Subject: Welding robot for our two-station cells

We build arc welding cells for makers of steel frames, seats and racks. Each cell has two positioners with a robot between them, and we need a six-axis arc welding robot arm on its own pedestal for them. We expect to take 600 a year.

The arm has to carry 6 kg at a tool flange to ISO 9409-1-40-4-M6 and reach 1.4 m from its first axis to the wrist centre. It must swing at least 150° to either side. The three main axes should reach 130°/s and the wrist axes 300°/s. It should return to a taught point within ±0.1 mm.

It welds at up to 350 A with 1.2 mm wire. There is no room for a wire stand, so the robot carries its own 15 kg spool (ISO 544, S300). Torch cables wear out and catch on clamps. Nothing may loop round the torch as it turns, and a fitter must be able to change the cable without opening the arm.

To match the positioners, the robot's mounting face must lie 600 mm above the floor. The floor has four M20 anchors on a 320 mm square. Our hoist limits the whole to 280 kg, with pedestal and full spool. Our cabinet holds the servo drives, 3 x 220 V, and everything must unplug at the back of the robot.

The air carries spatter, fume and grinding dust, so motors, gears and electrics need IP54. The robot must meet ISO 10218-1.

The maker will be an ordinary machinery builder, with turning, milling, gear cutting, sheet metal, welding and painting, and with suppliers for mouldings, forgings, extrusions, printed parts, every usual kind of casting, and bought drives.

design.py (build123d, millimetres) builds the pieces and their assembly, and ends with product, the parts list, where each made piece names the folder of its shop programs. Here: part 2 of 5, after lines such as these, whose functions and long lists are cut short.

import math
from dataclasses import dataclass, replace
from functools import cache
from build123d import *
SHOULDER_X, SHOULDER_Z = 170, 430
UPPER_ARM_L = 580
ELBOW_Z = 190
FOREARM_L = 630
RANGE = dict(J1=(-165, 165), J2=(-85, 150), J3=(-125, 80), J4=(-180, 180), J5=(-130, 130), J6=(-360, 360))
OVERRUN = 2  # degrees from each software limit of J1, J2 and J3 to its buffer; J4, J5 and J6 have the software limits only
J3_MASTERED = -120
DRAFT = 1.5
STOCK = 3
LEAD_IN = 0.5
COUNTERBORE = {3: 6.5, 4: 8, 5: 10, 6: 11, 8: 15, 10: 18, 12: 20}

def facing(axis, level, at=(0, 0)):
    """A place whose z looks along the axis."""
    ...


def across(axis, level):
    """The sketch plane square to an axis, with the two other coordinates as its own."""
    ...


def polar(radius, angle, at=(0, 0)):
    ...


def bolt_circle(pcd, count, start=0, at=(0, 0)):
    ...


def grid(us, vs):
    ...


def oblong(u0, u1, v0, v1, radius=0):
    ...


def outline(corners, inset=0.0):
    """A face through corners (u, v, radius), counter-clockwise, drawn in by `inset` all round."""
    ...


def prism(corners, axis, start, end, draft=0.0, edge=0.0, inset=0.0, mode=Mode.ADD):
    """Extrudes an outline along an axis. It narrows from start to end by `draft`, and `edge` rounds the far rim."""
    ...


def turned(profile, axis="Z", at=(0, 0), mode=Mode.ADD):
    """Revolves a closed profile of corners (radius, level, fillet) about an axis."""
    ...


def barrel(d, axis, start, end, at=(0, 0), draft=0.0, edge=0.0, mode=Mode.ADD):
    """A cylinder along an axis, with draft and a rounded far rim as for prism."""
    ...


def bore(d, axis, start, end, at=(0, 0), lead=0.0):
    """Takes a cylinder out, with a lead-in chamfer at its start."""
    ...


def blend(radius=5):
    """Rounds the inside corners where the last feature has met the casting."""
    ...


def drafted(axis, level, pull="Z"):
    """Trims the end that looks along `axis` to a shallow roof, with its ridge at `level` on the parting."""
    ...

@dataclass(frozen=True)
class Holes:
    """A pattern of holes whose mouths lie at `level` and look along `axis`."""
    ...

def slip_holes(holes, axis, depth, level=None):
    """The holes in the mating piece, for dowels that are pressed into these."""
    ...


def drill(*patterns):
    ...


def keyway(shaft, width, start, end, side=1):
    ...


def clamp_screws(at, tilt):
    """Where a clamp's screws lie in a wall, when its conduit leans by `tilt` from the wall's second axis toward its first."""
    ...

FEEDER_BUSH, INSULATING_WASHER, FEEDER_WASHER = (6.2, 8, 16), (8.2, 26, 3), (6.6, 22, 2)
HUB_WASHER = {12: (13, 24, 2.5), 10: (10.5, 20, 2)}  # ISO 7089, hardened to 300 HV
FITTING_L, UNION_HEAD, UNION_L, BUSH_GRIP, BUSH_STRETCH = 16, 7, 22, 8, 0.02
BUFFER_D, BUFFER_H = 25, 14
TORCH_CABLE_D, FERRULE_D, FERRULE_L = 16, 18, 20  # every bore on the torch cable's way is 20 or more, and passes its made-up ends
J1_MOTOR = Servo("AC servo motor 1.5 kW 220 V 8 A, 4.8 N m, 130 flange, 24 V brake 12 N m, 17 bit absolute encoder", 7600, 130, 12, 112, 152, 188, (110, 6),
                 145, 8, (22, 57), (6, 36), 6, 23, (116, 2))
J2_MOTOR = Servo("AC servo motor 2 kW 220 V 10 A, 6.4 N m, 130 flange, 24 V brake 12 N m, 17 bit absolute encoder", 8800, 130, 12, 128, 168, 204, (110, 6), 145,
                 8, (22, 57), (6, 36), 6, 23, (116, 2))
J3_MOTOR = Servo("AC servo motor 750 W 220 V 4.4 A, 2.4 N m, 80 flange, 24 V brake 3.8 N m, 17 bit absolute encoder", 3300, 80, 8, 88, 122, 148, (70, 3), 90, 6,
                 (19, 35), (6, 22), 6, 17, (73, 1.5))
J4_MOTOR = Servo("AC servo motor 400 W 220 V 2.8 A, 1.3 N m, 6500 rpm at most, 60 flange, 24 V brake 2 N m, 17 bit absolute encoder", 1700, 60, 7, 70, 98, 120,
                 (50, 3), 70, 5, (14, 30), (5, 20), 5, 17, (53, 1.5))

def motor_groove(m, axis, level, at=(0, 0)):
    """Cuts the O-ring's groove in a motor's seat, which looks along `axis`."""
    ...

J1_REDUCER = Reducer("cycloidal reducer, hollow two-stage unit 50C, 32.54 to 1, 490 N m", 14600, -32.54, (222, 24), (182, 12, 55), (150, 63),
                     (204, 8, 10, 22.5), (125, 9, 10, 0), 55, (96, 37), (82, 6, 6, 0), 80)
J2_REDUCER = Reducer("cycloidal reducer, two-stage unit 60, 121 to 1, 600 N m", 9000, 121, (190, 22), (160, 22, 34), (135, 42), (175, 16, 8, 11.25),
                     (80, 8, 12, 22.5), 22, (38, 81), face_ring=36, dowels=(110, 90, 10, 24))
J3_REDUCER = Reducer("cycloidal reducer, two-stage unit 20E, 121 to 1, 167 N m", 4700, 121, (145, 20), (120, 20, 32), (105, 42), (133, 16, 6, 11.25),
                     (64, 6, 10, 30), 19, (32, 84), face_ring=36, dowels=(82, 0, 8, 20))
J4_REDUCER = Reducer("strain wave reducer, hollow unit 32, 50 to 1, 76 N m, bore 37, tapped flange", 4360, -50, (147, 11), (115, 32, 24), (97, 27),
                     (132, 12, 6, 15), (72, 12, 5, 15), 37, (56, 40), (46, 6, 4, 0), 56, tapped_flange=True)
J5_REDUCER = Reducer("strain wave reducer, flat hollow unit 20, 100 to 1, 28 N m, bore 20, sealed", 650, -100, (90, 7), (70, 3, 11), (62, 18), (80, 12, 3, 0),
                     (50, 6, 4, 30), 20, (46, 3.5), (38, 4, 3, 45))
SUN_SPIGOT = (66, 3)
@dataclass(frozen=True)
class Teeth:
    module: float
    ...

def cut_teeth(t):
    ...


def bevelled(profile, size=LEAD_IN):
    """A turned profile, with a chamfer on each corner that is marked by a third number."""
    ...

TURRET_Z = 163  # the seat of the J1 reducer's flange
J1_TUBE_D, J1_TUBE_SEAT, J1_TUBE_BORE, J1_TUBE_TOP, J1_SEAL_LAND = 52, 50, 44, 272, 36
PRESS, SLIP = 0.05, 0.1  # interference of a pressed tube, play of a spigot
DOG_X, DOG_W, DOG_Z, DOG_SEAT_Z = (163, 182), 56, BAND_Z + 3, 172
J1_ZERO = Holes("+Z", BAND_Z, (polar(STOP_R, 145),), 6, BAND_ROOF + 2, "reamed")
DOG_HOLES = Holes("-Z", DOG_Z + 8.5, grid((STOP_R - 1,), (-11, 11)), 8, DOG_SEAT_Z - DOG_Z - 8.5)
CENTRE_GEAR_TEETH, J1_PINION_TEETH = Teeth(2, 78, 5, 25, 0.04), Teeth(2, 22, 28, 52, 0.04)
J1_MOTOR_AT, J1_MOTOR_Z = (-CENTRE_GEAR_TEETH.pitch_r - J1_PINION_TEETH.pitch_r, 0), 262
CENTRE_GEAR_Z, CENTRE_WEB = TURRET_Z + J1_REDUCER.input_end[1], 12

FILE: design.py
CENTRE_GEAR = bevelled([(SUN_SPIGOT[0] / 2, 0, 1), (50, 0, 1), (50, 5, 2), (CENTRE_GEAR_TEETH.tip_r, 5, 1), (CENTRE_GEAR_TEETH.tip_r, 25, 1), (65, 25, 1),
                        (63, CENTRE_WEB, 2), (SUN_SPIGOT[0] / 2, CENTRE_WEB, 1)])
CENTRE_GEAR_HOLES = J1_REDUCER.pattern(J1_REDUCER.input_screws, "+Z", CENTRE_WEB, CENTRE_WEB)


def pinion_profile(teeth, hole, hub):
    return bevelled([(hole / 2, 0, 1), (hub / 2, 0, 1), (hub / 2, teeth.start, 2), (teeth.tip_r, teeth.start, 1), (teeth.tip_r, teeth.end, 1),
                     (hole / 2, teeth.end, 1)])


J1_PINION = pinion_profile(J1_PINION_TEETH, J1_MOTOR.shaft[0], 36)


def make_centre_gear():
    with BuildPart() as gear:
        turned(CENTRE_GEAR)
        cut_teeth(CENTRE_GEAR_TEETH)
        drill(CENTRE_GEAR_HOLES)
    return gear.part


def make_j1_pinion():
    with BuildPart() as pinion:
        turned(J1_PINION)
        cut_teeth(J1_PINION_TEETH)
        keyway(J1_MOTOR.shaft[0], J1_MOTOR.key[0], 0, J1_PINION_TEETH.end)
    return pinion.part


# ---------------------------------------------------------------- turret
SHOULDER = (SHOULDER_X, SHOULDER_Z)
SKIRT_R, SKIRT_Z, DRUM_R, DRUM_Z, CROWN_Z, TURRET_WALL = 182, 196, 164, 251, 259, 7
CHAMBER_R, CHAMBER_FLOOR, CHAMBER_ROOF = 108, 191, 243
J1_SEAL = (J1_TUBE_SEAT, 72, 8)
J1_SEAL_Z = CHAMBER_ROOF + 1
J1_PLATEAU = oblong(-171, -30, -71, 71, 16)
SEAT_Y, MOTOR_Y, FLANK_Y = -84, 4, -80  # at J2 and J3 alike: the reducer's seat, the motor's seat, the casting's right flank
J2_BARREL_D, J2_PAD, J2_WALL_Y = 200, 138, -18
COLUMN = [(40, 200), (158, 200), (262, 400), (76, 448)]
TROUGH_Y, TROUGH_X, TROUGH_Z, TROUGH_WALL, TROUGH_FLOOR = -200, (-44, 120), (190, 248, 290), 16, 204
TROUGH = [(TROUGH_X[0], TROUGH_Z[0], 10), (TROUGH_X[1], TROUGH_Z[0], 10), (TROUGH_X[1], TROUGH_Z[2], 5), (TROUGH_X[1] - TROUGH_WALL, TROUGH_Z[2], 5),
          (TROUGH_X[1] - TROUGH_WALL, TROUGH_FLOOR, 4), (TROUGH_X[0] + TROUGH_WALL, TROUGH_FLOOR, 4), (TROUGH_X[0] + TROUGH_WALL, TROUGH_Z[1], 5),
          (TROUGH_X[0], TROUGH_Z[1], 5)]
TROUGH_NOTCH = (-134, 16, 266)  # where, how wide, down to
PORT_SEAT_D = 14
FEED_PAD, FEED_PAD_T = oblong(100, 130, 312, 355, 6), 18  # inside the column; it feeds the boss on the flank from the barrel
SPOOL_PAD, SPOOL_PAD_Y = oblong(-76, 6, 188, 246, 8), 186
FEED_RIB = oblong(-38, -4, 168, CROWN_Z, 6)  # inside the drum; it feeds the J1 reducer's ring from the spool's pad
# The upper arm's buffers: x of the seat, y
J2_BUFFER, J3_BUFFER, J2_BACK_BUFFER, J3_BACK_BUFFER = (74, -134, 159), (74, -114, -115), (-74, -134, 120), (46, -111.5, -92)
TOP_LUG, TOP_LUG_Y, TOP_LUG_Z = oblong(160, 204, 505, 559, 6), -70, 556
EYE_SEAT_D = 30
BRACKET_T = 6

J1_CASE_TAPS = J1_REDUCER.pattern(J1_REDUCER.case_screws, "-Z", TURRET_Z, 18.5, "tapped")
J1_MOTOR_TAPS = Holes("+Z", J1_MOTOR_Z, J1_MOTOR.corners(J1_MOTOR_AT), J1_MOTOR.screw, 12, "tapped")
J2_CASE_TAPS = J2_REDUCER.pattern(J2_REDUCER.case_screws, "-Y", SEAT_Y, 16, "tapped", at=SHOULDER)
J2_MOTOR_TAPS = Holes("+Y", MOTOR_Y, J2_MOTOR.corners(SHOULDER), J2_MOTOR.screw, 15, "tapped")
DOG_TAPS = replace(DOG_HOLES, level=DOG_SEAT_Z, depth=15.5, kind="tapped")
SKIRT_ZERO = replace(J1_ZERO, axis="-Z", level=TURRET_Z, depth=SKIRT_Z + 5 - TURRET_Z)
J2_ZERO = Holes("+Y", 0, (polar(113, 90, SHOULDER),), 8, -TOP_LUG_Y, "reamed")
# Three M12 eye bolts, round the centre of mass, lift the robot and are taken out for work
FRONT_EYE = Holes("+Z", TOP_LUG_Z, ((187, TOP_LUG_Y / 2),), 12, 23, "tapped")
REAR_EYES = Holes("+Z", DRUM_Z - 1, (polar(138, 115), polar(138, 245)), 12, 20, "nut")
CROWN_POST_TAPS = Holes("+Z", DRUM_Z, ((-26, -120), (22.5, 122)), 6, 11, "nut")
TROUGH_TAPS = Holes("-Y", TROUGH_Y, ((-36, 210), (-36, 238), (112, 210), (112, 278)), 6, 12, "tapped")
SPOOL_TAPS = Holes("+Y", SPOOL_PAD_Y, grid((-62, -8), (204, 232)), 8, 15, "tapped")
TURRET_HOLDS = Holes("+Z", CROWN_Z, tuple(polar(138, a) for a in (30, 75, 130, 230, 255, 282)), 8, 20, "plain")  # they hold the casting on the mill and are plugged afterwards
J1_PORT = Holes("+Z", CROWN_Z - 5, ((60, 60),), 6, 14, "nut")  # grease in
J2_PORTS = Holes("+Y", 0, (polar(80, 0, SHOULDER), polar(80, 180, SHOULDER)), 6, 21, "nut")


def swung(x, z, angle, at=(0, 0)):
    """Where a place on the upper arm lies when the arm has turned by `angle` about `at`."""
    return polar(math.hypot(x, z), math.degrees(math.atan2(z, x)) - angle, at)


def stop_lug(buffer, facing_way, angle, length, at=(0, 0), span=(-17, 17)):
    """The outline of a lug that a buffer, facing forward (1) or back (-1), meets when the upper arm has turned by `angle` against it."""
    face = buffer[0] + facing_way * BUFFER_H
    return [(*swung(x, z, angle, at), r) for x, z, r in oblong(*sorted((face, face + facing_way * length)), buffer[2] + span[0], buffer[2] + span[1], 6)]


def lug_draft(start, buffer):
    """The inset at a lug's root that puts its drafted face in place at the buffer."""
    return -abs(buffer[1] - start) * math.tan(math.radians(DRAFT))


@cache
def turret_body():
    with BuildPart() as plateau:
        for side in (-1, 1):
            prism(oblong(J1_PLATEAU[0][0], J1_PLATEAU[1][0], 180, J1_MOTOR_Z + 4.5, 8), "Y", 0, side * J1_PLATEAU[2][1], DRAFT, 5)
    with BuildPart() as body:
        turned([(0, TURRET_Z - 8.5), (SKIRT_R, TURRET_Z - 2), (SKIRT_R, SKIRT_Z, 4), (DRUM_R, SKIRT_Z + 5, 5), (DRUM_R - 3, DRUM_Z, 12), (0, CROWN_Z)])
        add(plateau.part)
        blend()
        prism(SPOOL_PAD, "Y", 120, SPOOL_PAD_Y + STOCK, DRAFT)
        blend(4)
        prism([(x, z, 6) for x, z in COLUMN], "Y", 0, FLANK_Y, DRAFT, 3)
        barrel(J2_BARREL_D, "Y", 0, SEAT_Y - STOCK, SHOULDER, DRAFT)
        blend()
        prism(TOP_LUG, "Y", 0, TOP_LUG_Y, DRAFT, 3)
        blend()
        prism(oblong(98, 122, 310, 330, 5), "Y", -74, -102, DRAFT, 3)
        blend(3)
        prism(oblong(SHOULDER_X - J2_PAD / 2, SHOULDER_X + J2_PAD / 2, SHOULDER_Z - J2_PAD / 2, SHOULDER_Z + J2_PAD / 2, 14), "Y", 0, MOTOR_Y + STOCK, 5)
        prism(TROUGH, "Y", -60, TROUGH_Y - STOCK, 1.1)
        end = J2_BUFFER[1] - BUFFER_D / 2
        prism(stop_lug(J2_BUFFER, 1, RANGE["J2"][1] + OVERRUN, 62, SHOULDER), "Y", -20, end, DRAFT, 3, lug_draft(-20, J2_BUFFER))
        prism(stop_lug(J2_BACK_BUFFER, -1, RANGE["J2"][0] - OVERRUN, 28, SHOULDER, (-30, 13)), "Y", 0, end, DRAFT, 3, lug_draft(0, J2_BACK_BUFFER))
    return body.part


@cache
def turret_rooms():
    """The gear chamber of J1, the hollow round it and in the column, and the chamber of J2."""
    low, inner = TURRET_Z - 12, CHAMBER_R + TURRET_WALL
    with BuildPart() as chamber:
        seat = J1_REDUCER.body[0] / 2 - STOCK
        turned([(0, low), (seat, low), (seat, CHAMBER_FLOOR, 3), (CHAMBER_R, CHAMBER_FLOOR, 5), (CHAMBER_R, CHAMBER_ROOF - 2, 8), (0, CHAMBER_ROOF - 2)])
        barrel(J1_MOTOR.pilot[0] - 2 * STOCK, "Z", CHAMBER_FLOOR + 1, J1_MOTOR_Z + 6, J1_MOTOR_AT)
    with BuildPart() as hollow:
        prism([(x, z, 14) for x, z in COLUMN], "Y", -TURRET_WALL, FLANK_Y + TURRET_WALL, inset=TURRET_WALL + 2)
        bore(J2_BARREL_D - 2, "Y", 0, FLANK_Y, SHOULDER)
        prism(FEED_PAD, "Y", FLANK_Y, FLANK_Y + FEED_PAD_T, 5, 3, mode=Mode.SUBTRACT)
        bore(2 * inner, "Z", low, DRUM_Z)
        turned([(inner, low), (DRUM_R + 1, low), (DRUM_R + 1, SKIRT_Z - 8, 4), (DRUM_R - TURRET_WALL, SKIRT_Z - 2, 4),
                (DRUM_R - 3 - TURRET_WALL, DRUM_Z - TURRET_WALL, 6), (inner, DRUM_Z - 5, 6)])
        barrel(J1_MOTOR.pilot[0] + 8, "Z", CHAMBER_FLOOR - 6, DRUM_Z, J1_MOTOR_AT, mode=Mode.SUBTRACT)
        prism(FEED_RIB, "Y", 0, SPOOL_PAD_Y, mode=Mode.SUBTRACT)
        for holes in (REAR_EYES, CROWN_POST_TAPS):
            for at in holes.points:
                barrel(2 * holes.size + 8, "Z", DRUM_Z, holes.level - holes.depth, at, 8, 2, Mode.SUBTRACT)
    with BuildPart() as shoulder:
        seat, pilot, wide = J2_REDUCER.body[0] / 2 - STOCK, J2_MOTOR.pilot[0] / 2 - STOCK, J2_BARREL_D / 2 - 10
        turned([(0, SEAT_Y - 4), (seat, SEAT_Y - 4), (seat, SEAT_Y + 26, 3), (wide, SEAT_Y + 26, 6), (wide, J2_WALL_Y, 6), (pilot, J2_WALL_Y, 3),
                (pilot, MOTOR_Y + 4), (0, MOTOR_Y + 4)], "Y", SHOULDER)
    return chamber.part, hollow.part, shoulder.part


def make_turret():
    with BuildPart() as turret:
        add(turret_body())
        add(turret_rooms(), mode=Mode.SUBTRACT)
        split(bisect_by=Plane.XY.offset(TURRET_Z), keep=Keep.TOP)
        bore(J1_REDUCER.body[0], "Z", TURRET_Z, CHAMBER_FLOOR + 1, lead=LEAD_IN)
        bore(J1_SEAL[1], "Z", CHAMBER_ROOF - 3, J1_SEAL_Z + J1_SEAL[2])
        bore(J1_TUBE_D + 4, "Z", J1_SEAL_Z, J1_MOTOR_Z + 1)
        prism(oblong(-180, -25, -80, 80), "Z", J1_MOTOR_Z, J1_MOTOR_Z + 8, mode=Mode.SUBTRACT)
        bore(J1_MOTOR.pilot[0], "Z", J1_MOTOR_Z, J1_MOTOR_Z - 8, J1_MOTOR_AT, LEAD_IN)
        bore(J2_BARREL_D + 4, "Y", SEAT_Y - STOCK, SEAT_Y, SHOULDER)
        bore(J2_REDUCER.body[0], "Y", SEAT_Y, SEAT_Y + 27, SHOULDER, LEAD_IN)
        bore(J2_BARREL_D + 4, "Y", MOTOR_Y + STOCK, MOTOR_Y, SHOULDER)
        bore(J2_MOTOR.pilot[0], "Y", MOTOR_Y, J2_WALL_Y - 1, SHOULDER, LEAD_IN)
        motor_groove(J1_MOTOR, "+Z", J1_MOTOR_Z, J1_MOTOR_AT)
        motor_groove(J2_MOTOR, "+Y", MOTOR_Y, SHOULDER)
        split(bisect_by=across("Y", TROUGH_Y), keep=Keep.BOTTOM)
        split(bisect_by=across("Y", SPOOL_PAD_Y), keep=Keep.TOP)
        y, width, z = TROUGH_NOTCH
        prism(oblong(y - width / 2, y + width / 2, z, TROUGH_Z[2] + 1), "X", TROUGH_X[1] - TROUGH_WALL - 1, TROUGH_X[1] + 1, mode=Mode.SUBTRACT)
        split(bisect_by=Plane.XY.offset(TOP_LUG_Z), keep=Keep.BOTTOM)
        prism(oblong(DRUM_R - 4, SKIRT_R + 1, -(DOG_W + SLIP) / 2, (DOG_W + SLIP) / 2), "Z", TURRET_Z, DOG_SEAT_Z, mode=Mode.SUBTRACT)
        for holes, d in ((J1_PORT, PORT_SEAT_D), (CROWN_POST_TAPS, PORT_SEAT_D), (REAR_EYES, EYE_SEAT_D)):
            for at in holes.points:
                bore(d, "Z", CROWN_Z, holes.level, at)
        drill(J1_CASE_TAPS, J1_MOTOR_TAPS, J2_CASE_TAPS, J2_MOTOR_TAPS, DOG_TAPS, TROUGH_TAPS, SPOOL_TAPS, TURRET_HOLDS, J1_PORT, J2_PORTS, SKIRT_ZERO, J2_ZERO,
              FRONT_EYE, REAR_EYES, CROWN_POST_TAPS)
    return turret.part


TROUGH_PLATE = [(TROUGH_X[0], TROUGH_Z[0] + 2, 8), (TROUGH_X[1], TROUGH_Z[0] + 2, 8), (TROUGH_X[1], TROUGH_Z[2], 6), (52, TROUGH_Z[2], 20), (0, 315, 12),
                (TROUGH_X[0], 315, 12)]
TROUGH_HOLES = replace(TROUGH_TAPS, level=TROUGH_Y - BRACKET_T, depth=BRACKET_T, kind="clear")
# Both conduits leave the plate in the plane in which J2 bends them, aimed at its axis and along the middle of its range
TROUGH_CLAMP_AT, TROUGH_CLAMP_TILT, WELD_CLIP_AT, WELD_CLIP_TILT = (54, 272), 42, (24, 244), 38
TROUGH_CLIP_TAPS = Holes("-Y", TROUGH_Y - BRACKET_T, (WELD_CLIP_AT, *clamp_screws(TROUGH_CLAMP_AT, TROUGH_CLAMP_TILT)), 6, BRACKET_T, "nut")


def make_trough_plate():
    with BuildPart() as plate:
        prism(TROUGH_PLATE, "Y", TROUGH_Y, TROUGH_Y - BRACKET_T)
        drill(TROUGH_HOLES, TROUGH_CLIP_TAPS)
    return plate.part


# ---------------------------------------------------------------- wire spool on its bracket
SPOOL_AT, SPOOL_BRACKET_T, SPOOL_BEND_R = (-72, 576), 8, 12
SPOOL_CRANK = (290, 45, 74)  # where the bracket cranks outward, at what angle, and how far
SPOOL_Y = SPOOL_PAD_Y + SPOOL_CRANK[2] + SPOOL_BRACKET_T
SPOOL_BRACKET = [(-76, 190, 8), (6, 190, 8), (6, 385), (-22, 610, 40), (-278, 682, 12), (-292, 600, 12), (-128, 508, 30), (-76, 385)]
SPOOL_HOLES = replace(SPOOL_TAPS, level=SPOOL_PAD_Y + SPOOL_BRACKET_T, depth=SPOOL_BRACKET_T, kind="clear")
SPOOL_HUB_HOLE = Holes("-Y", SPOOL_Y - SPOOL_BRACKET_T, (SPOOL_AT,), 12, SPOOL_BRACKET_T)
LINER_POST_TAP = Holes("+Y", SPOOL_Y, ((-262, 648),), 6, SPOOL_BRACKET_T, "nut")
LINER_D, LINER_POST_H, LINER_TILT = 12, 60, 20  # the liner's mouth faces the middle of the coil
REEL_D, REEL_W, REEL_BORE, REEL_CORE, REEL_Z = 300, 100, 52, 190, 14  # ISO 544 spool S300
COIL_R, WIRE_D = REEL_D / 2 - 5, 1.2
HUB_D, HUB_END, DRIVE_PIN_AT = 50, REEL_Z + REEL_W, polar(44.5, 30)  # it takes bores of 50.5 to 53, and drives by the spool's 10 mm hole


def make_spool_bracket():
    z, angle, out = SPOOL_CRANK
    y, t, r = SPOOL_PAD_Y, SPOOL_BRACKET_T, SPOOL_BEND_R
    rise, shift = out / math.tan(math.radians(angle)), t * math.tan(math.radians(angle / 2))
    side = [(y, 180), (y + t, 180), (y + t, z - shift, r), (y + out + t, z + rise - shift, r + t), (y + out + t, 700), (y + out, 700), (y + out, z + rise, r),
            (y, z, r + t)]
    with BuildPart() as bracket:
        prism(side, "X", -300, 20)
        prism(SPOOL_BRACKET, "Y", y - 1, SPOOL_Y + 1, mode=Mode.INTERSECT)
        drill(SPOOL_HOLES, SPOOL_HUB_HOLE, LINER_POST_TAP)
    return bracket.part


SPINDLE_TAP = Holes("-Z", 0, ((0, 0),), 12, 24, "nut")


def make_spool_spindle():
    with BuildPart() as spindle:
        turned([(0, 0), (25, 0), (25, 7.9), (10, 7.9), (10, HUB_END - 9.9), (15, HUB_END - 9.9), (15, HUB_END), (0, HUB_END)])
        drill(SPINDLE_TAP)
    return spindle.part


def make_spool_hub():
    with BuildPart() as hub:
        turned([(10.1, 8), (55, 8), (55, REEL_Z), (HUB_D / 2, REEL_Z), (HUB_D / 2, HUB_END - 2), (24, HUB_END - 2), (24, HUB_END + 14), (16, HUB_END + 14),
                (16, HUB_END - 10), (10.1, HUB_END - 10)])
        barrel(9, "Z", REEL_Z, REEL_Z + 15, DRIVE_PIN_AT, edge=2)
    return hub.part


def make_spool_nut():
    with BuildPart() as nut:
        turned([(24, 0), (42, 0), (42, 5), (32, 7), (32, 18, 3), (0, 18), (0, 15), (24, 15)])
    return nut.part


def make_reel():
    with BuildPart() as reel:
        turned([(REEL_BORE / 2, 0), (REEL_D / 2, 0), (REEL_D / 2, 5), (REEL_CORE / 2, 5), (REEL_CORE / 2, REEL_W - 5), (REEL_D / 2, REEL_W - 5),
                (REEL_D / 2, REEL_W), (REEL_BORE / 2, REEL_W)])
        for start, end in ((0, 35), (REEL_W, REEL_W - 35)):
            for at in bolt_circle(134, 6):
                bore(46, "Z", start, end, at)
            bore(10, "Z", start, end, DRIVE_PIN_AT)
    return reel.part


def make_wire_coil():
    with BuildPart() as coil:
        turned(oblong(REEL_CORE / 2, COIL_R, 5, REEL_W - 5))
    return coil.part


# ---------------------------------------------------------------- upper arm
ARM_W, ARM_WALL, ARM_INNER_Y, ARM_OUTER_Y = 116, 10, -125, -219
HUB_SEAT_Y = SEAT_Y - J2_REDUCER.output[1]
HUB_FACE_Y, HUB_FLOOR_Y, J2_HUB_D, J3_HUB_D = -121, -150, 162, 138
ARM_CURVE = [(-146, -8), (-190, 52), (ARM_OUTER_Y, 150), (ARM_OUTER_Y, 400), (-197, 496), (-146, UPPER_ARM_L - 10)]  # the outer flank, from hub to hub
TUNNEL = (150, 455)
ARM_SCOOPS = [oblong(ARM_WALL + 0.5 - ARM_W / 2, ARM_W / 2 - ARM_WALL - 0.5, *span, 24) for span in ((-40, TUNNEL[0]), (TUNNEL[1], UPPER_ARM_L + 40))]
BUFFER_SEAT_X = J2_BUFFER[0]
ARM_LUGS = [[(40, 142), (BUFFER_SEAT_X + STOCK, 142, 5), (BUFFER_SEAT_X + STOCK, 178, 8), (48, 232)],
            [(40, 446), (BUFFER_SEAT_X + STOCK, 446, 5), (BUFFER_SEAT_X + STOCK, 484, 8), (48, 516), (43, 516)],
            [(-40, 103), (-48, 185), (-BUFFER_SEAT_X - STOCK, 139, 8), (-BUFFER_SEAT_X - STOCK, 103, 5)]]
ARM_LUG_Y = ((-162, -118), (-150, -98), (-156, -118))
BACK_SEAT = oblong(J3_BACK_BUFFER[0] - 20, J3_BACK_BUFFER[0], 426, 519, 10)  # on the upper lug
WASHER_WAY_Y = -182

# The hubs' screws bear on hardened washers. A dowel places each hub, a diamond pin opposite clocks it, and both take the torque of an emergency stop
HUB_PLAY = 0.2  # of a reducer's output in the hub's recess, which only leads it onto the pins
J2_HUB_HOLES = J2_REDUCER.pattern(J2_REDUCER.output_screws, "-Y", HUB_SEAT_Y - 12, 12)
J3_HUB_HOLES = J3_REDUCER.pattern(J3_REDUCER.output_screws, "-Y", HUB_SEAT_Y - 14, 14, at=(0, UPPER_ARM_L))
J2_HUB_DOWELS, J3_HUB_DOWELS = J2_REDUCER.dowel_holes("+Y", HUB_SEAT_Y), J3_REDUCER.dowel_holes("+Y", HUB_SEAT_Y, (0, UPPER_ARM_L))
J3_ZERO_R = 92
ARM_ZEROS = Holes("+Y", ARM_INNER_Y, ((0, J2_ZERO.points[0][1] - SHOULDER_Z), (0, UPPER_ARM_L - J3_ZERO_R)), J2_ZERO.size, ARM_WALL + 1, "reamed")
HUB_PORTS = Holes("-Y", HUB_FLOOR_Y, ((0, 0), (0, UPPER_ARM_L)), 6, HUB_SEAT_Y - HUB_FLOOR_Y, "nut")
ARM_CLIP_TAPS = Holes("-Y", ARM_OUTER_Y, ((4, 193), (4, 392)), 6, ARM_WALL, "nut")
ARM_HOLDS = Holes("+Y", ARM_INNER_Y, grid((-18, 18), (118, 482)), 8, ARM_WALL, "plain")  # they hold the casting on the mill and drain the scoops
TIE_Z = UPPER_ARM_L / 2  # two ties hold the harness here and nowhere else in the arm, so that each joint's loop begins deep in the tunnel
TIE_HOLES = replace(ARM_HOLDS, points=grid((-14, 14), (TIE_Z - 10, TIE_Z + 10)))
BUFFER_TAPS = [Holes(axis, x, ((y, z + height),), 6, 12, "tapped")
               for axis, (x, y, z), height in (("+X", J2_BUFFER, 0), ("+X", J3_BUFFER, UPPER_ARM_L), ("-X", J2_BACK_BUFFER, 0), ("-X", J3_BACK_BUFFER, UPPER_ARM_L))]

@cache
def upper_arm_body():
    low, high = ARM_CURVE[0][1], ARM_CURVE[-1][1]
    with BuildPart() as beam:
        with BuildSketch(across("X", 0)):
            with BuildLine():
                Polyline(ARM_CURVE[0], (ARM_INNER_Y, low), (ARM_INNER_Y, high), ARM_CURVE[-1])
                TangentArc(ARM_CURVE[2], ARM_CURVE[0], tangent=(0, -1))
                Line(ARM_CURVE[2], ARM_CURVE[3])
                TangentArc(ARM_CURVE[3], ARM_CURVE[-1], tangent=(0, 1))
            make_face()
        extrude(amount=ARM_W, both=True)
        prism(oblong(-ARM_W / 2, ARM_W / 2, low - 20, high + 20), "Y", ARM_INNER_Y, ARM_OUTER_Y - 1, DRAFT, mode=Mode.INTERSECT)
        fillet([e for e in beam.edges() if e.center().Y < ARM_INNER_Y - 25 and abs(e.center().X) > 1], 6)
    with BuildPart() as body:
        add(beam.part)
        for d, z in ((J2_HUB_D, 0), (J3_HUB_D, UPPER_ARM_L)):
            barrel(d, "Y", ARM_INNER_Y, HUB_FLOOR_Y, (0, z), 2 * DRAFT, 4)
            blend()
            barrel(d, "Y", ARM_INNER_Y, HUB_FACE_Y + STOCK, (0, z), 2 * DRAFT)
        for lug, (outer, inner) in zip(ARM_LUGS, ARM_LUG_Y):
            prism(lug, "Y", ARM_INNER_Y, outer, DRAFT)
            blend()
            prism(lug, "Y", ARM_INNER_Y, inner, DRAFT)
    return body.part


@cache
def upper_arm_room():
    """The tunnel for the harness, and the two scoops by which it goes in and out."""
    half = ARM_W / 2 - ARM_WALL - 1
    with BuildPart() as room:
        prism(oblong(-half, half, ARM_OUTER_Y + ARM_WALL, ARM_INNER_Y - ARM_WALL, 8), "Z", 72, UPPER_ARM_L - 62)
        for scoop in ARM_SCOOPS:
            prism(scoop, "Y", ARM_OUTER_Y - 6, HUB_FLOOR_Y)
    return room.part


def make_upper_arm():
    with BuildPart() as arm:
        add(upper_arm_body())
        add(upper_arm_room(), mode=Mode.SUBTRACT)
        for d, reducer, z in ((J2_HUB_D, J2_REDUCER, 0), (J3_HUB_D, J3_REDUCER, UPPER_ARM_L)):
            bore(d + 2, "Y", HUB_FACE_Y + STOCK, HUB_FACE_Y, (0, z))
            bore(reducer.output[0] + HUB_PLAY, "Y", HUB_FACE_Y, HUB_SEAT_Y, (0, z), LEAD_IN)
        for x in (BUFFER_SEAT_X, -BUFFER_SEAT_X - 5):
            prism(oblong(x, x + 5, J2_HUB_D / 2, UPPER_ARM_L - J3_HUB_D / 2), "Y", ARM_OUTER_Y, 0, mode=Mode.SUBTRACT)
        prism(BACK_SEAT, "Y", ARM_INNER_Y, 0, mode=Mode.SUBTRACT)
        for holes in (J2_HUB_HOLES, J3_HUB_HOLES):
            for at in holes.points:
                bore(HUB_WASHER[holes.size][1] + 1, "Y", WASHER_WAY_Y, holes.level, at)
        drill(J2_HUB_HOLES, J3_HUB_HOLES, J2_HUB_DOWELS, J3_HUB_DOWELS, ARM_ZEROS, HUB_PORTS, ARM_CLIP_TAPS, *BUFFER_TAPS, ARM_HOLDS, TIE_HOLES)
    return arm.part


# ---------------------------------------------------------------- elbow
J4_GEAR_TEETH, J4_PINION_TEETH = Teeth(1.5, 57, 21, 35, 0.06), Teeth(1.5, 31, 14, 30, 0.06)  # they run in oil; the pinion passes its motor's pilot bore
J4_AXIS, J4_MOTOR_AT = (0, ELBOW_Z), (-J4_GEAR_TEETH.pitch_r - J4_PINION_TEETH.pitch_r, ELBOW_Z)
J3_BARREL_D, J3_PAD, J3_WALL_Y = 154, 88, -16
WEB = [(20, -20), (58, -49, 20), (140, 64, 20), (140, ELBOW_Z), (27, ELBOW_Z), (27, 84, 8), (-40, 60)]
WEB_POCKET = [(88, 10, 6), (131, 68, 8), (131, 98, 6), (38, 98, 5), (38, 80, 5), (64, 60, 10)]
CASE_X, CASE_R, LOBE_X, SHROUD_R, SHROUD_X = 22, 84, 108, 88, (110, 143)
LOBE = [(-20, ELBOW_Z - 72), (-20, ELBOW_Z + 81), (-114, ELBOW_Z + 64, 8), (-127, ELBOW_Z + 44, 8), (-127, ELBOW_Z - 42, 12), (-62, ELBOW_Z - 72, 10)]
LOBE_ROOM = [(-41, ELBOW_Z - 54), (-41, ELBOW_Z + 54), (-108, ELBOW_Z + 54, 10), (-119, ELBOW_Z + 40, 8), (-119, ELBOW_Z - 36, 8), (-78, ELBOW_Z - 54, 10)]
VALVE_BOSS, VALVE_BOSS_Y = oblong(56, 114, ELBOW_Z + 40, ELBOW_Z + 81, 10), 95
VALVE_AT, VALVE_Z = (96, 66), ELBOW_Z + 76
J4_SEAT_X, J4_WALL_X, CASE_ROOM_R, PINION_ROOM = 100, 70, 73, oblong(-114, -41, ELBOW_Z - 33, ELBOW_Z + 33, 28)
ROOT_SCREW_R = 89
KEY_WAY_AT, KEY_WAY_D = polar(ROOT_SCREW_R, -22.5, J4_AXIS), 14  # J4 brings each of the forearm's rear screws to this notch in the shroud
HORN_Y = ARM_INNER_Y + 3
GEAR_PLUG_AT, GEAR_PLUG_Z = (58, -66), ELBOW_Z + 68
COVER_X, COVER_FACE = CASE_X - 16, oblong(-135, 90, ELBOW_Z - 88, ELBOW_Z + 90, 10)
J4_BEARING = J4_SEAL = (35, 47, 7)

J3_CASE_TAPS = J3_REDUCER.pattern(J3_REDUCER.case_screws, "-Y", SEAT_Y, 16.5, "tapped")
J3_MOTOR_TAPS = Holes("+Y", MOTOR_Y, J3_MOTOR.corners(), J3_MOTOR.screw, 13.5, "tapped")
J3_PORTS = Holes("+Y", 0, (polar(52, 0), polar(52, 270)), 6, 19, "nut")
J4_CASE_HOLES = J4_REDUCER.pattern(J4_REDUCER.case_screws, "-X", J4_WALL_X, J4_SEAT_X - J4_WALL_X, at=J4_AXIS)
COVER_TAPS = Holes("-X", CASE_X, (*(polar(78.5, a, J4_AXIS) for a in (5, 55, 105, 235, 315)), (-106, ELBOW_Z + 52), (-100, ELBOW_Z - 43)), 5, 11, "tapped")
GEAR_PLUG_TAP = Holes("+Z", GEAR_PLUG_Z, (GEAR_PLUG_AT,), 20, 14, "nut")
COVER_DOWELS = Holes("-X", CASE_X, (polar(78.5, 30, J4_AXIS), (-120.5, ELBOW_Z)), 6, 10, "reamed")
J3_ZERO = Holes("-Y", HORN_Y, (swung(0, -J3_ZERO_R, -J3_MASTERED),), ARM_ZEROS.size, 20, "reamed")
J4_ZERO = Holes("+X", SHROUD_X[1] + 2, (polar(82, 0, J4_AXIS),), 6, 12, "reamed")
VALVE_TAP = Holes("+Z", VALVE_Z, (VALVE_AT,), 8, 12, "tapped")


@cache
def elbow_body():
    with BuildPart() as lobe:
        prism(LOBE, "X", CASE_X - 8, LOBE_X + 4)
        drafted("+X", LOBE_X, "Y")
    with BuildPart() as case:
        turned([(0, CASE_X - 8), (CASE_R, CASE_X - 8), (CASE_R, SHROUD_X[0] - 4), (SHROUD_R, SHROUD_X[0]), (SHROUD_R, SHROUD_X[1] + 3), (0, SHROUD_X[1] + 3)],
               "X", J4_AXIS)
        add(lobe.part)
        drafted("-X", CASE_X - 5.5, "Y")
        drafted("+X", SHROUD_X[1] + 2, "Y")
    with BuildPart() as body:
        add(case.part)
        prism(VALVE_BOSS, "Y", 0, VALVE_BOSS_Y, DRAFT, 6)
        blend(4)
        prism(WEB, "Y", 0, FLANK_Y + 2, DRAFT, 4)
        barrel(J3_BARREL_D, "Y", 0, SEAT_Y - STOCK, draft=DRAFT)
        blend()
        prism(oblong(-J3_PAD / 2, J3_PAD / 2, -J3_PAD / 2, J3_PAD / 2, 10), "Y", 0, MOTOR_Y + STOCK, 5)
        prism(stop_lug(J3_BUFFER, 1, -RANGE["J3"][1] - OVERRUN, 26, span=(-12, 17)), "Y", 0, HORN_Y, DRAFT, 2, lug_draft(0, J3_BUFFER))
        blend(4)
        prism(stop_lug(J3_BACK_BUFFER, -1, OVERRUN - RANGE["J3"][0], 52, span=(-12, 28)), "Y", 0, HORN_Y, DRAFT, 2, lug_draft(0, J3_BACK_BUFFER))
    return body.part


@cache
def elbow_rooms():
    """The gear case of J4, the chamber of J3, and the pocket in the web."""
    with BuildPart() as case:
        prism(LOBE_ROOM, "X", CASE_X + 18, LOBE_X - 11)
        bore(2 * CASE_ROOM_R + 14, "X", J4_WALL_X - 4, LOBE_X, J4_AXIS)
        body, flange = J4_REDUCER.body[0] / 2 - STOCK, J4_REDUCER.flange[0] / 2 + 3
        turned([(0, CASE_X - 8), (CASE_ROOM_R, CASE_X - 8), (CASE_ROOM_R, J4_WALL_X - STOCK), (body, J4_WALL_X - STOCK), (body, J4_SEAT_X + STOCK),
                (flange - 4, J4_SEAT_X + STOCK), (flange - 4, SHROUD_X[0]), (flange, SHROUD_X[0] + 4), (flange, SHROUD_X[1] + 6), (0, SHROUD_X[1] + 6)],
               "X", J4_AXIS)
        prism(PINION_ROOM, "X", CASE_X - 8, J4_WALL_X - 4)
    with BuildPart() as chamber:
        seat, pilot = J3_REDUCER.body[0] / 2 - STOCK, J3_MOTOR.pilot[0] / 2 - STOCK
        turned([(0, SEAT_Y - 4), (seat, SEAT_Y - 4), (seat, SEAT_Y + 25, 3), (seat + 10, SEAT_Y + 25, 5), (seat + 10, J3_WALL_Y, 5), (pilot, J3_WALL_Y, 3),
                (pilot, MOTOR_Y + 4), (0, MOTOR_Y + 4)], "Y")
    with BuildPart() as pocket:
        prism(WEB_POCKET, "Y", 0, FLANK_Y + 11)
    return case.part, chamber.part, pocket.part


def make_elbow():
    with BuildPart() as elbow:
        add(elbow_body())
        add(elbow_rooms(), mode=Mode.SUBTRACT)
        bore(J3_BARREL_D + 2, "Y", HORN_Y, SEAT_Y)
        bore(J3_REDUCER.body[0], "Y", SEAT_Y, SEAT_Y + 26, lead=LEAD_IN)
        bore(124, "Y", MOTOR_Y + STOCK, MOTOR_Y)
        bore(J3_MOTOR.pilot[0], "Y", MOTOR_Y, J3_WALL_Y - 1, lead=LEAD_IN)
        motor_groove(J3_MOTOR, "+Y", MOTOR_Y)
        prism(COVER_FACE, "X", CASE_X - 9, CASE_X, mode=Mode.SUBTRACT)
        bore(2 * CASE_ROOM_R - 2, "X", J4_WALL_X - STOCK - 0.5, J4_WALL_X, J4_AXIS)
        bore(J4_REDUCER.flange[0] + 2, "X", SHROUD_X[0] + 4, J4_SEAT_X, J4_AXIS)
        bore(J4_REDUCER.body[0], "X", J4_SEAT_X, J4_WALL_X, J4_AXIS, LEAD_IN)
        bore(28, "Z", ELBOW_Z + CASE_R, GEAR_PLUG_Z, GEAR_PLUG_AT)
        bore(28, "Z", ELBOW_Z + CASE_R, VALVE_Z, VALVE_AT)
        bore(KEY_WAY_D, "X", J4_ZERO.level, SHROUD_X[0] - 2, KEY_WAY_AT)
        drill(J3_CASE_TAPS, J3_MOTOR_TAPS, J3_PORTS, J3_ZERO, J4_ZERO, J4_CASE_HOLES, COVER_TAPS, COVER_DOWELS, GEAR_PLUG_TAP, VALVE_TAP)
    return elbow.part


COVER_HOLES = replace(COVER_TAPS, level=COVER_X, depth=CASE_X - COVER_X, kind="clear")
J4_MOTOR_TAPS = Holes("-X", COVER_X, J4_MOTOR.corners(J4_MOTOR_AT), J4_MOTOR.screw, 10.5, "tapped")
SHELF_TAPS = Holes("-X", COVER_X, grid((-24, 0, 24), (ELBOW_Z - 48,)), 6, 10, "tapped")
BRACKET_TAPS = replace(SHELF_TAPS, points=((-62, ELBOW_Z - 54), (-85, ELBOW_Z - 46)))
COVER_PORT = Holes("-X", COVER_X, (polar(56, 75, J4_AXIS),), 6, CASE_X - COVER_X, "nut")  # drains the oil when the forearm points up
# One dowel places the cover; the other only clocks it, in a short slot that points at the first
COVER_PIVOT, COVER_SLOT_AT, COVER_SLOT_TRAVEL = *COVER_DOWELS.points, 1
COVER_DOWEL_HOLE = slip_holes(replace(COVER_DOWELS, points=(COVER_PIVOT,)), "-X", CASE_X - COVER_X, COVER_X)
COVER_SLOT_ANGLE = math.degrees(math.atan2(COVER_PIVOT[1] - COVER_SLOT_AT[1], COVER_PIVOT[0] - COVER_SLOT_AT[0]))


def make_gear_cover():
    with BuildPart() as cover:
        barrel(2 * CASE_R, "X", CASE_X, COVER_X, J4_AXIS)
        prism(LOBE, "X", CASE_X, COVER_X)
        fillet([e for e in cover.edges().filter_by(Axis.X) if abs(math.dist((e.center().Y, e.center().Z), J4_AXIS) - CASE_R) < 0.01 and e.center().Y < 0], 12)
        bore(J4_BEARING[1], "X", COVER_X, CASE_X - 1.5, J4_AXIS, LEAD_IN)
        bore(J4_BEARING[1] - 4, "X", COVER_X, CASE_X, J4_AXIS)
        bore(J4_MOTOR.pilot[0], "X", COVER_X, CASE_X, J4_MOTOR_AT, LEAD_IN)
        motor_groove(J4_MOTOR, "-X", COVER_X, J4_MOTOR_AT)
        drill(COVER_HOLES, COVER_DOWEL_HOLE, J4_MOTOR_TAPS, SHELF_TAPS, BRACKET_TAPS, COVER_PORT)
        with BuildSketch(across("X", COVER_X)):
            with Locations(COVER_SLOT_AT):
                SlotCenterToCenter(COVER_SLOT_TRAVEL, COVER_DOWEL_HOLE.d, COVER_SLOT_ANGLE)
        extrude(amount=CASE_X - COVER_X, mode=Mode.SUBTRACT)
    return cover.part


# The bracket reaches out from the gear cover, and holds both conduits in line with the upper arm, where J3 bends them
CONDUIT_BRACKET = [(-186, ELBOW_Z - 92, 16), (-150, ELBOW_Z - 92, 10), (-136, ELBOW_Z - 64, 10), (-53, ELBOW_Z - 64, 8), (-53, ELBOW_Z - 33, 8),
                   (-104, ELBOW_Z - 33, 10), (-125, ELBOW_Z - 6, 10), (-202, ELBOW_Z - 16, 20)]
BRACKET_HOLES = replace(BRACKET_TAPS, level=COVER_X - BRACKET_T, depth=BRACKET_T, kind="clear")
BRACKET_RELIEF = replace(BRACKET_HOLES, points=COVER_TAPS.points[-1:], size=COUNTERBORE[5], kind="plain")  # for a cover screw's head
ELBOW_CLAMP_AT, ELBOW_CLAMP_TILT, CLAMP_SPACER, ELBOW_CLIP_AT = (-162, ELBOW_Z - 28), 15, (6.4, 12, 25), (-162, ELBOW_Z - 55)
BRACKET_CLIP_TAPS = Holes("+X", COVER_X, (ELBOW_CLIP_AT, *clamp_screws(ELBOW_CLAMP_AT, ELBOW_CLAMP_TILT)), 6, BRACKET_T, "nut")


def make_conduit_bracket():
    with BuildPart() as bracket:
        prism(CONDUIT_BRACKET, "X", COVER_X, COVER_X - BRACKET_T)
        drill(BRACKET_HOLES, BRACKET_RELIEF, BRACKET_CLIP_TAPS)
    return bracket.part


J4_GEAR_WEB = 8
J4_GEAR = bevelled([(19, 0), (J4_REDUCER.input_end[0] / 2, 0), (J4_REDUCER.input_end[0] / 2, -3, 1), (32, -3, 1), (32, J4_GEAR_TEETH.start, 2),
                    (J4_GEAR_TEETH.tip_r, J4_GEAR_TEETH.start, 1),
                    (J4_GEAR_TEETH.tip_r, J4_GEAR_TEETH.end, 1), (28, J4_GEAR_TEETH.end, 1), (28, J4_GEAR_WEB), (19, J4_GEAR_WEB, 1)])
J4_GEAR_HOLES = J4_REDUCER.pattern(J4_REDUCER.input_screws, "+Z", J4_GEAR_WEB, J4_GEAR_WEB)
J4_PINION = pinion_profile(J4_PINION_TEETH, J4_MOTOR.shaft[0], 26)


def make_j4_gear():
    with BuildPart() as gear:
        turned(J4_GEAR)
        cut_teeth(J4_GEAR_TEETH)
        drill(J4_GEAR_HOLES)
    return gear.part


def make_j4_pinion():
    with BuildPart() as pinion:
        turned(J4_PINION)
        cut_teeth(J4_PINION_TEETH)
        keyway(J4_MOTOR.shaft[0], J4_MOTOR.key[0], 0, J4_PINION_TEETH.end)
    return pinion.part


# ---------------------------------------------------------------- wire feeder on its shelf, in the elbow's frame
SHELF_Z, SHELF_END, SHELF_Y, SHELF_LEG_Y, SHELF_LEG_TOP, SHELF_BEND_R = ELBOW_Z - 94, -190, (-118, 66), (-36, 36), ELBOW_Z - 36, 10
SHELF = [(SHELF_END, -30, 10), (-100, SHELF_Y[0], 10), (-18, SHELF_Y[0], 10), (-18, SHELF_LEG_Y[0], 5), (COVER_X + 1, SHELF_LEG_Y[0]),
         (COVER_X + 1, SHELF_LEG_Y[1]), (-30, SHELF_LEG_Y[1], 5), (-60, SHELF_Y[1], 10), (SHELF_END, SHELF_Y[1], 10)]
SHELF_HOLES = replace(SHELF_TAPS, level=COVER_X - BRACKET_T, depth=BRACKET_T, kind="clear")
FEEDER_HOLES = Holes("-Z", SHELF_Z, grid((-172, -114), (-10, 52)), FEEDER_BUSH[1] + 0.3, BRACKET_T, "plain")
SHELF_CLIP_TAP = Holes("+Z", SHELF_Z + BRACKET_T, ((-60, -106),), 6, BRACKET_T, "nut")
FEEDER_PAD_T, FEEDER_FOOT_T = 8, 10  # pad, bushes and washers keep the welding current off the arm
FEEDER_Z = SHELF_Z + BRACKET_T + FEEDER_PAD_T
FEEDER_FOOT = oblong(-182, -82, -20, 62, 6)
FEEDER_TAPS = Holes("-Z", FEEDER_Z, FEEDER_HOLES.points, 6, FEEDER_FOOT_T, "nut")
ROLL_AT, ROLL_D = (-124, ELBOW_Z - 20), 40
FEED_MOTOR_Y, FEED_MOTOR_D, FEED_MOTOR_L, FEED_MOTOR_TILT = 108, 84, 172, 41
FEEDER_INLET_X, FEEDER_OUTLET_X, FEEDER_SIDE_Y = -214, -52, -32
VALVE_PORTS = (10, 20)
FEED_MOTOR_TAPS = Holes("-Y", 34, (polar(31, 235, ROLL_AT), polar(31, 305, ROLL_AT)), 6, 14, "nut")
FEED_MOTOR_HOLES = replace(FEED_MOTOR_TAPS, level=10, depth=24, kind="clear")
KNOB_AT, KNOB_Z = (-176, -4), ELBOW_Z + 64
POWER_PIN = (15, 24)  # the torch cable's end, which one screw clamps in the outlet
PIN_TAP = Holes("+Z", ELBOW_Z + 13, ((FEEDER_OUTLET_X - 6, 0),), 5, 6.5, "nut")


def make_feeder_shelf():
    x, t, r = COVER_X, BRACKET_T, SHELF_BEND_R
    with BuildPart() as shelf:
        prism([(SHELF_END, SHELF_Z), (x, SHELF_Z, r + t), (x, SHELF_LEG_TOP), (x - t, SHELF_LEG_TOP), (x - t, SHELF_Z + t, r), (SHELF_END, SHELF_Z + t)], "Y",
              *SHELF_Y)
        prism(SHELF, "Z", SHELF_Z, SHELF_LEG_TOP, mode=Mode.INTERSECT)
        drill(SHELF_HOLES, FEEDER_HOLES, SHELF_CLIP_TAP)
    return shelf.part


FEEDER_PAD_HOLES = Holes("+Z", FEEDER_Z, FEEDER_HOLES.points, INSULATING_WASHER[0], FEEDER_PAD_T, "plain")


def make_feeder_pad():
    with BuildPart() as pad:
        prism(FEEDER_FOOT, "Z", FEEDER_Z - FEEDER_PAD_T, FEEDER_Z)
        drill(FEEDER_PAD_HOLES)
    return pad.part


def make_feeder_body():
    z, (roll_x, roll_z) = ELBOW_Z, ROLL_AT
    with BuildPart() as body:
        prism(FEEDER_FOOT, "Z", FEEDER_Z, FEEDER_Z + FEEDER_FOOT_T)
        prism([(-160, FEEDER_Z), (-100, FEEDER_Z), (-62, z - 25, 15), (-62, z + 30, 12), (-100, z + 72, 25), (-185, z + 72, 16), (-200, z + 20, 12),
               (-200, z - 45, 20)], "Y", 10, 34, edge=3)
        prism(oblong(-203, -149, z - 42, KNOB_Z, 16), "Y", 12, FEEDER_SIDE_Y, edge=12)  # inlet block
        prism(oblong(-99, -63, z - 24, z + 18, 10), "Y", 12, FEEDER_SIDE_Y + 6, edge=8)  # outlet block
        barrel(20, "X", -200, FEEDER_INLET_X, (0, z), edge=3)
        barrel(26, "X", -66, FEEDER_OUTLET_X, (0, z), edge=2)
        prism([(-155, z + 42), (-140, z + 42), (-134, z + 14, 6), (-112, z + 14, 6), (-106, z + 40), (-82, z + 24, 8), (-68, z + 38, 8), (-104, z + 66, 20),
               (-155, z + 61)], "Y", 10, -20, edge=3)  # pressure arm
        barrel(ROLL_D - 4, "Y", 10, -8, (roll_x, z + (ROLL_D - 4 + WIRE_D) / 2))  # pressure roll, on the wire
        bore(ROLL_D + 2, "Y", -10, 34, ROLL_AT)
        bore(8, "Z", KNOB_Z, KNOB_Z - 16, KNOB_AT)
        bore(POWER_PIN[0] + SLIP, "X", FEEDER_OUTLET_X, FEEDER_OUTLET_X - POWER_PIN[1] - 1, J4_AXIS, LEAD_IN)
        drill(FEEDER_TAPS, FEED_MOTOR_HOLES, PIN_TAP)
    return body.part


def make_cable_end(d, length):
    """A pin or a threaded nipple along +z, and behind it the ferrule that is crimped on the torch cable."""
    with BuildPart() as end:
        turned(bevelled([(2.5, -FERRULE_L), (FERRULE_D / 2, -FERRULE_L, 2), (FERRULE_D / 2, 0, 1), (d / 2, 0), (d / 2, length, 2), (2.5, length)]))
    return end.part


def make_feeder_motor():
    with BuildPart() as can:
        turned([(0, 20), (30, 20), (FEED_MOTOR_D / 2, 48, 4), (FEED_MOTOR_D / 2, FEED_MOTOR_L, 14), (0, FEED_MOTOR_L)], "X")
    with BuildPart() as motor:
        barrel(76, "Y", 34, FEED_MOTOR_Y + 32, ROLL_AT, edge=10)
        barrel(ROLL_D + 2, "Y", 34, 10, ROLL_AT)
        with Locations(Pos(ROLL_AT[0], FEED_MOTOR_Y, ROLL_AT[1]) * Rot(0, -FEED_MOTOR_TILT, 0)):
            add(can.part)
        bore(12.2, "Y", 10, 70, ROLL_AT)
        drill(FEED_MOTOR_TAPS)
    return motor.part


def make_feeder_knob():
    with BuildPart() as knob:
        turned([(0, -14), (4, -14), (4, 0), (7, 0), (7, 12), (13, 14), (13, 44, 4), (0, 44)])
    return knob.part


def make_gas_valve():
    with BuildPart() as valve:
        barrel(8, "Z", 0, -10)
        barrel(26, "Z", 0, 28, edge=3)
        for z in VALVE_PORTS:
            barrel(9, "Y", 0, 24, (0, z), edge=1)
    return valve.part


def make_feed_roll():
    with BuildPart() as roll:
        turned([(0, -12), (6, -12), (6, -8), (ROLL_D / 2, -8), (ROLL_D / 2, -0.8), (ROLL_D / 2 - 0.8, 0), (ROLL_D / 2, 0.8), (ROLL_D / 2, 9.8), (6, 9.8),
                (6, 69.8), (0, 69.8)], "Y", ROLL_AT)
    return roll.part


# ---------------------------------------------------------------- J4 flange and tube, about their own z, which is the forearm's x
J4_OUTPUT_X = J4_SEAT_X + J4_REDUCER.output[1]
ROOT_X, ROOT_D, ROOT_T, ROOT_PILOT, ROOT_PILOT_H = 160, 194, 18, 110, 4
J4_DISC_X, J4_RECESS_X = 147, 141
J4_TUBE_D, J4_TUBE_BORE, J4_TUBE_X = 36, 32, (COVER_X - 1 - BUSH_GRIP, J4_RECESS_X)
# The torch cable lies loose in a guide, a tube through J4 and a hose from there to the flank, so J4's turn spreads over its whole metre from feeder
# to torch. The wrist motors' leads run outside the guide
GUIDE_D, GUIDE_WALL, GUIDE_X, GUIDE_HOSE = 22, 1, (-22, ROOT_X + ROOT_T + 18), 26
J4_FLANGE = bevelled([(J4_BEARING[0] / 2, J4_OUTPUT_X, 1), (J4_REDUCER.output[0] / 2, J4_OUTPUT_X), (J4_REDUCER.output[0] / 2, J4_OUTPUT_X - 2.5, 1),
                      (55, J4_OUTPUT_X - 2.5, 1), (55, J4_DISC_X), (ROOT_D / 2, J4_DISC_X, 2),
                      (ROOT_D / 2, ROOT_X, 2), ((ROOT_PILOT - SLIP) / 2, ROOT_X), ((ROOT_PILOT - SLIP) / 2, ROOT_X + ROOT_PILOT_H - 0.5, 1),
                      (46, ROOT_X + ROOT_PILOT_H - 0.5, 1), (46, J4_RECESS_X), (J4_BEARING[0] / 2, J4_RECESS_X, 1)])
J4_FLANGE_HOLES = J4_REDUCER.pattern(J4_REDUCER.output_screws, "+Z", J4_RECESS_X, J4_RECESS_X - J4_OUTPUT_X)
# The forearm is screwed on from the front where its flange is free, and from behind where its beam covers it
ROOT_HOLES = Holes("-Z", J4_DISC_X, bolt_circle(2 * ROOT_SCREW_R, 8, 22.5)[1:-1], 6, ROOT_X - J4_DISC_X, sunk=6.5)
FRONT_TAPS = Holes("+Z", ROOT_X, tuple(polar(ROOT_SCREW_R, a) for a in (-45, -15, 15, 45)), 6, ROOT_X - J4_DISC_X, "nut")
ROOT_DOWEL = Holes("+Z", ROOT_X, ((0, 80),), 6, ROOT_X - J4_DISC_X, "reamed")
FLANGE_ZERO = replace(ROOT_DOWEL, points=((J4_ZERO.points[0][0], 0),))
J4_TUBE = bevelled([(J4_TUBE_BORE / 2, J4_TUBE_X[0], 1), (J4_BEARING[0] / 2, J4_TUBE_X[0], 1), (J4_BEARING[0] / 2, CASE_X + 2), (J4_TUBE_D / 2, CASE_X + 3),
                    (J4_TUBE_D / 2, J4_OUTPUT_X),
                    ((J4_BEARING[0] + PRESS) / 2, J4_OUTPUT_X), ((J4_BEARING[0] + PRESS) / 2, J4_TUBE_X[1], 1), (J4_TUBE_BORE / 2, J4_TUBE_X[1], 1)])


def make_guide_tube():
    with BuildPart() as tube:
        turned(oblong(GUIDE_D / 2 - GUIDE_WALL, GUIDE_D / 2, *GUIDE_X))
    return tube.part


def make_j4_flange():
    with BuildPart() as flange:
        turned(J4_FLANGE)
        drill(J4_FLANGE_HOLES, ROOT_HOLES, FRONT_TAPS, ROOT_DOWEL, FLANGE_ZERO)
    return flange.part


def make_j4_tube():
    with BuildPart() as tube:
        turned(J4_TUBE)
    return tube.part


# ---------------------------------------------------------------- forearm
BEND = (FOREARM_L, 0)
COVER_SEAT_Y, FOREARM_WALL, FOREARM_ROOM_Y, J5_SEAT_Y, WRIST_R = -98, 7, -77, -74, 47
FOREARM_ROWS = [  # x, inner flank, bottom, top, bevel of the top's outer edge, radius of the inner edges
    (ROOT_X + 8, 48, -112, 83, 28, 30), (262, 46, -119, 72, 21, 28), (314, 44, -97, 63, 15, 24), (402, -14, -59, 52, 9, 16), (500, -34, -48, 47, 6, 14),
    (FOREARM_L, -46, -46, 46, 5, 12)]
WRIST_SWEEP = [(FOREARM_L - 59, 0, 10), (FOREARM_L - 109, -60), (FOREARM_L + 70, -60), (FOREARM_L + 70, 60), (FOREARM_L - 109, 60)]
COVER = [(ROOT_X + ROOT_T + 2, -109, 10), (262, -115, 30), (402, -55, 120), (500, -44, 200), (FOREARM_L + 44, -44, 44), (FOREARM_L + 44, 44, 44),
         (480, 44, 200), (ROOT_X + ROOT_T + 2, 56, 10)]
COVER_RIM, COVER_T, COVER_OUTER_Y, BELT_FLOOR_Y, COVER_NOTCH = 10, 4, -110, -80, 11
COVER_PANEL_Y, COVER_CREASES = -114, (284, 402)  # it is raised over the motors; its cored inside clears all that turns by 4
COVER_SEAT = [(ROOT_X - 6, -135, 10), (290, -135, 10), (420, -65, 10), (FOREARM_L + 55, -55, 10), (FOREARM_L + 55, 55, 10), (ROOT_X - 6, 90, 10)]
# Toward the wrist the belts' room narrows to a channel, and its two deep cheeks stiffen the ear
BELT_WAY = [(ROOT_X, -135), (450, -135), (450, -40), (FOREARM_L + 25, -23, 23), (FOREARM_L + 25, 28, 24), (530, 12, 80), (440, 60), (ROOT_X, 60)]
J5_PILOT_Y, J5_WAY_Y, J5_ZERO_AT, J5_ZERO_L = J5_SEAT_Y - 4, J5_SEAT_Y - 10, polar(WRIST_R, 285), 8
FRONT_SEAT = (ROOT_X + 15, 55)  # x of the front screws' seat, and the y where it begins
BELT_FLOOR_X = 356  # from here on a web closes the beam and shields the belts
GROMMET = (32, GUIDE_HOSE, 6.5)  # hole, bore and wall where the torch cable's guide leaves the sloping inner flank
FLANK_SLOPE = math.degrees(math.atan2(FOREARM_ROWS[2][1] - FOREARM_ROWS[3][1], FOREARM_ROWS[3][0] - FOREARM_ROWS[2][0]))
CABLE_OUTLET = Pos(*polar(24, -FLANK_SLOPE, FOREARM_ROWS[2][:2]), 17) * Rot(0, 0, -FLANK_SLOPE) * facing("+Y", -0.3)
BELT_ANGLE, BELT_PITCH, BELT_W, PULLEY_TEETH = 6, 3, 6, 30  # HTD 3M
J5_BELT_TEETH, J6_BELT_TEETH, J5_BELT_Y, J6_BELT_Y = 296, 250, -85, -97
PULLEY_FACE, PULLEY_FLANGE, PULLEY_FLANGE_D, PULLEY_HUB_D = 8, 1, 32, 20
PULLEY_W, PULLEY_HUB_L = PULLEY_FACE + 2 * PULLEY_FLANGE, J5_BELT_Y - J6_BELT_Y
# Each pulley is keyed, and an end screw clamps it against its shaft's shoulder: thread, diameter and thickness of the washer
MOTOR_END_WASHER, CROSS_END_WASHER = (4, 16, 3), (3, 12, 2.5)
PULLEY_R = PULLEY_TEETH * BELT_PITCH / (2 * math.pi)
BELT_LAND, GROOVE_R, GROOVE_DEPTH = 0.38, 1, 1.3
WRIST_MOTOR_Y, MOTOR_PLATE_T = -76, 4
MOTOR_PLATE, MOTOR_PLATE_SLOTS, SLOT_TRAVEL = oblong(-31, 31, -31, 60, 6), ((-19, 41), (19, 41), (0, 52)), 10


def belt_span(teeth):
    return (teeth - PULLEY_TEETH) * BELT_PITCH / 2


def by_motor(teeth, u=0, v=0):
    """A place in the forearm's x and z: u from that belt's motor toward J5, v square to the belt."""
    return polar(v, 90 + BELT_ANGLE, polar(u - belt_span(teeth), BELT_ANGLE, BEND))


LEDGE = [by_motor(J5_BELT_TEETH, -34, 33), by_motor(J6_BELT_TEETH, 36, 33), by_motor(J6_BELT_TEETH, 36, 110), by_motor(J5_BELT_TEETH, -34, 120)]
LEDGE_FACE = [(*by_motor(teeth, u, v), 9)
              for teeth, u, v in ((J5_BELT_TEETH, -36, 22), (J6_BELT_TEETH, 46, 22), (J6_BELT_TEETH, 46, 64), (J5_BELT_TEETH, -36, 64))]
LEDGE_T = 10
ROOT_TAPS = Holes("-X", ROOT_X, ROOT_HOLES.points, 6, 11, "tapped", runout=1.5)
FRONT_HOLES = Holes("-X", ROOT_X, FRONT_TAPS.points + FLANGE_ZERO.points, 6, FRONT_SEAT[0] - ROOT_X)  # the last lets the zero pin through
ROOT_DOWEL_HOLE = slip_holes(ROOT_DOWEL, "-X", 10)
ROOT_BORE = 48
WRIST_LANES = {"J5": (-45, 15), "J6": (-15, 45)}  # of motor lead and encoder lead round the guide, in degrees from straight up toward the left
GLAND_LANE_R, GLAND_L, GLAND_COLLAR, GLAND_GRIP, GUIDE_GRIP, WRIST_LEAD_D = 17, 11, 2, 0.1, 0.3, 4.5
BELT_PORT = Holes("+Z", WRIST_R, ((555, J5_BELT_Y),), 8, 34, "plain")  # plugged; the belts' tension is read through it
LEDGE_TAPS = Holes("-Y", WRIST_MOTOR_Y, tuple(by_motor(teeth, u, v) for teeth in (J5_BELT_TEETH, J6_BELT_TEETH) for u, v in MOTOR_PLATE_SLOTS), 4, LEDGE_T,
                   "nut")
J5_CASE_TAPS = J5_REDUCER.pattern(J5_REDUCER.case_screws, "+Y", J5_SEAT_Y, 7.5, "tapped", at=BEND)
KEEL_HOLDS = Holes("+Y", 50, ((205, -76), (205, -40)), 8, 15, "plain")  # they hold the casting on the mill and are plugged afterwards
BEAM_HOLDS = Holes("+Y", -25, grid((470,), (-20, 20)), 8, -24 - BELT_FLOOR_Y, "plain")  # likewise
BELT_COVER_TAPS = Holes("-Y", COVER_SEAT_Y,
                        ((185, 40), (185, -28), (185, -96), (256, -109.5), (335, -78.3), (440, -45.7), (548, -39), polar(39, -45, BEND), polar(39, 45, BEND),
                         (548, 39), (440, 40.6), (310, 45.8)), 4, 8, "tapped")


def forearm_section(x, inner, bottom, top, bevel, radius, inset=0):
    lean, outer = math.tan(math.radians(DRAFT)), COVER_SEAT_Y - 5
    if inset:
        corners = [(inner - inset - 1, bottom + inset, radius - inset), (inner - inset - 1, top - inset, radius - inset),
                   (FOREARM_ROOM_Y, top - inset - bevel / 2, 3), (FOREARM_ROOM_Y, bottom + inset + 2, 3)]
    else:
        corners = [(inner, 0), (inner - lean * top, top, radius), (outer + bevel + 4, top, 6), (outer + lean * top, top - bevel), (outer, 0),
                   (outer - lean * bottom, bottom + 5), (outer + 9, bottom, 4), (inner + lean * bottom, bottom, radius)]
    return (across("X", x) * outline(corners)).outer_wire()
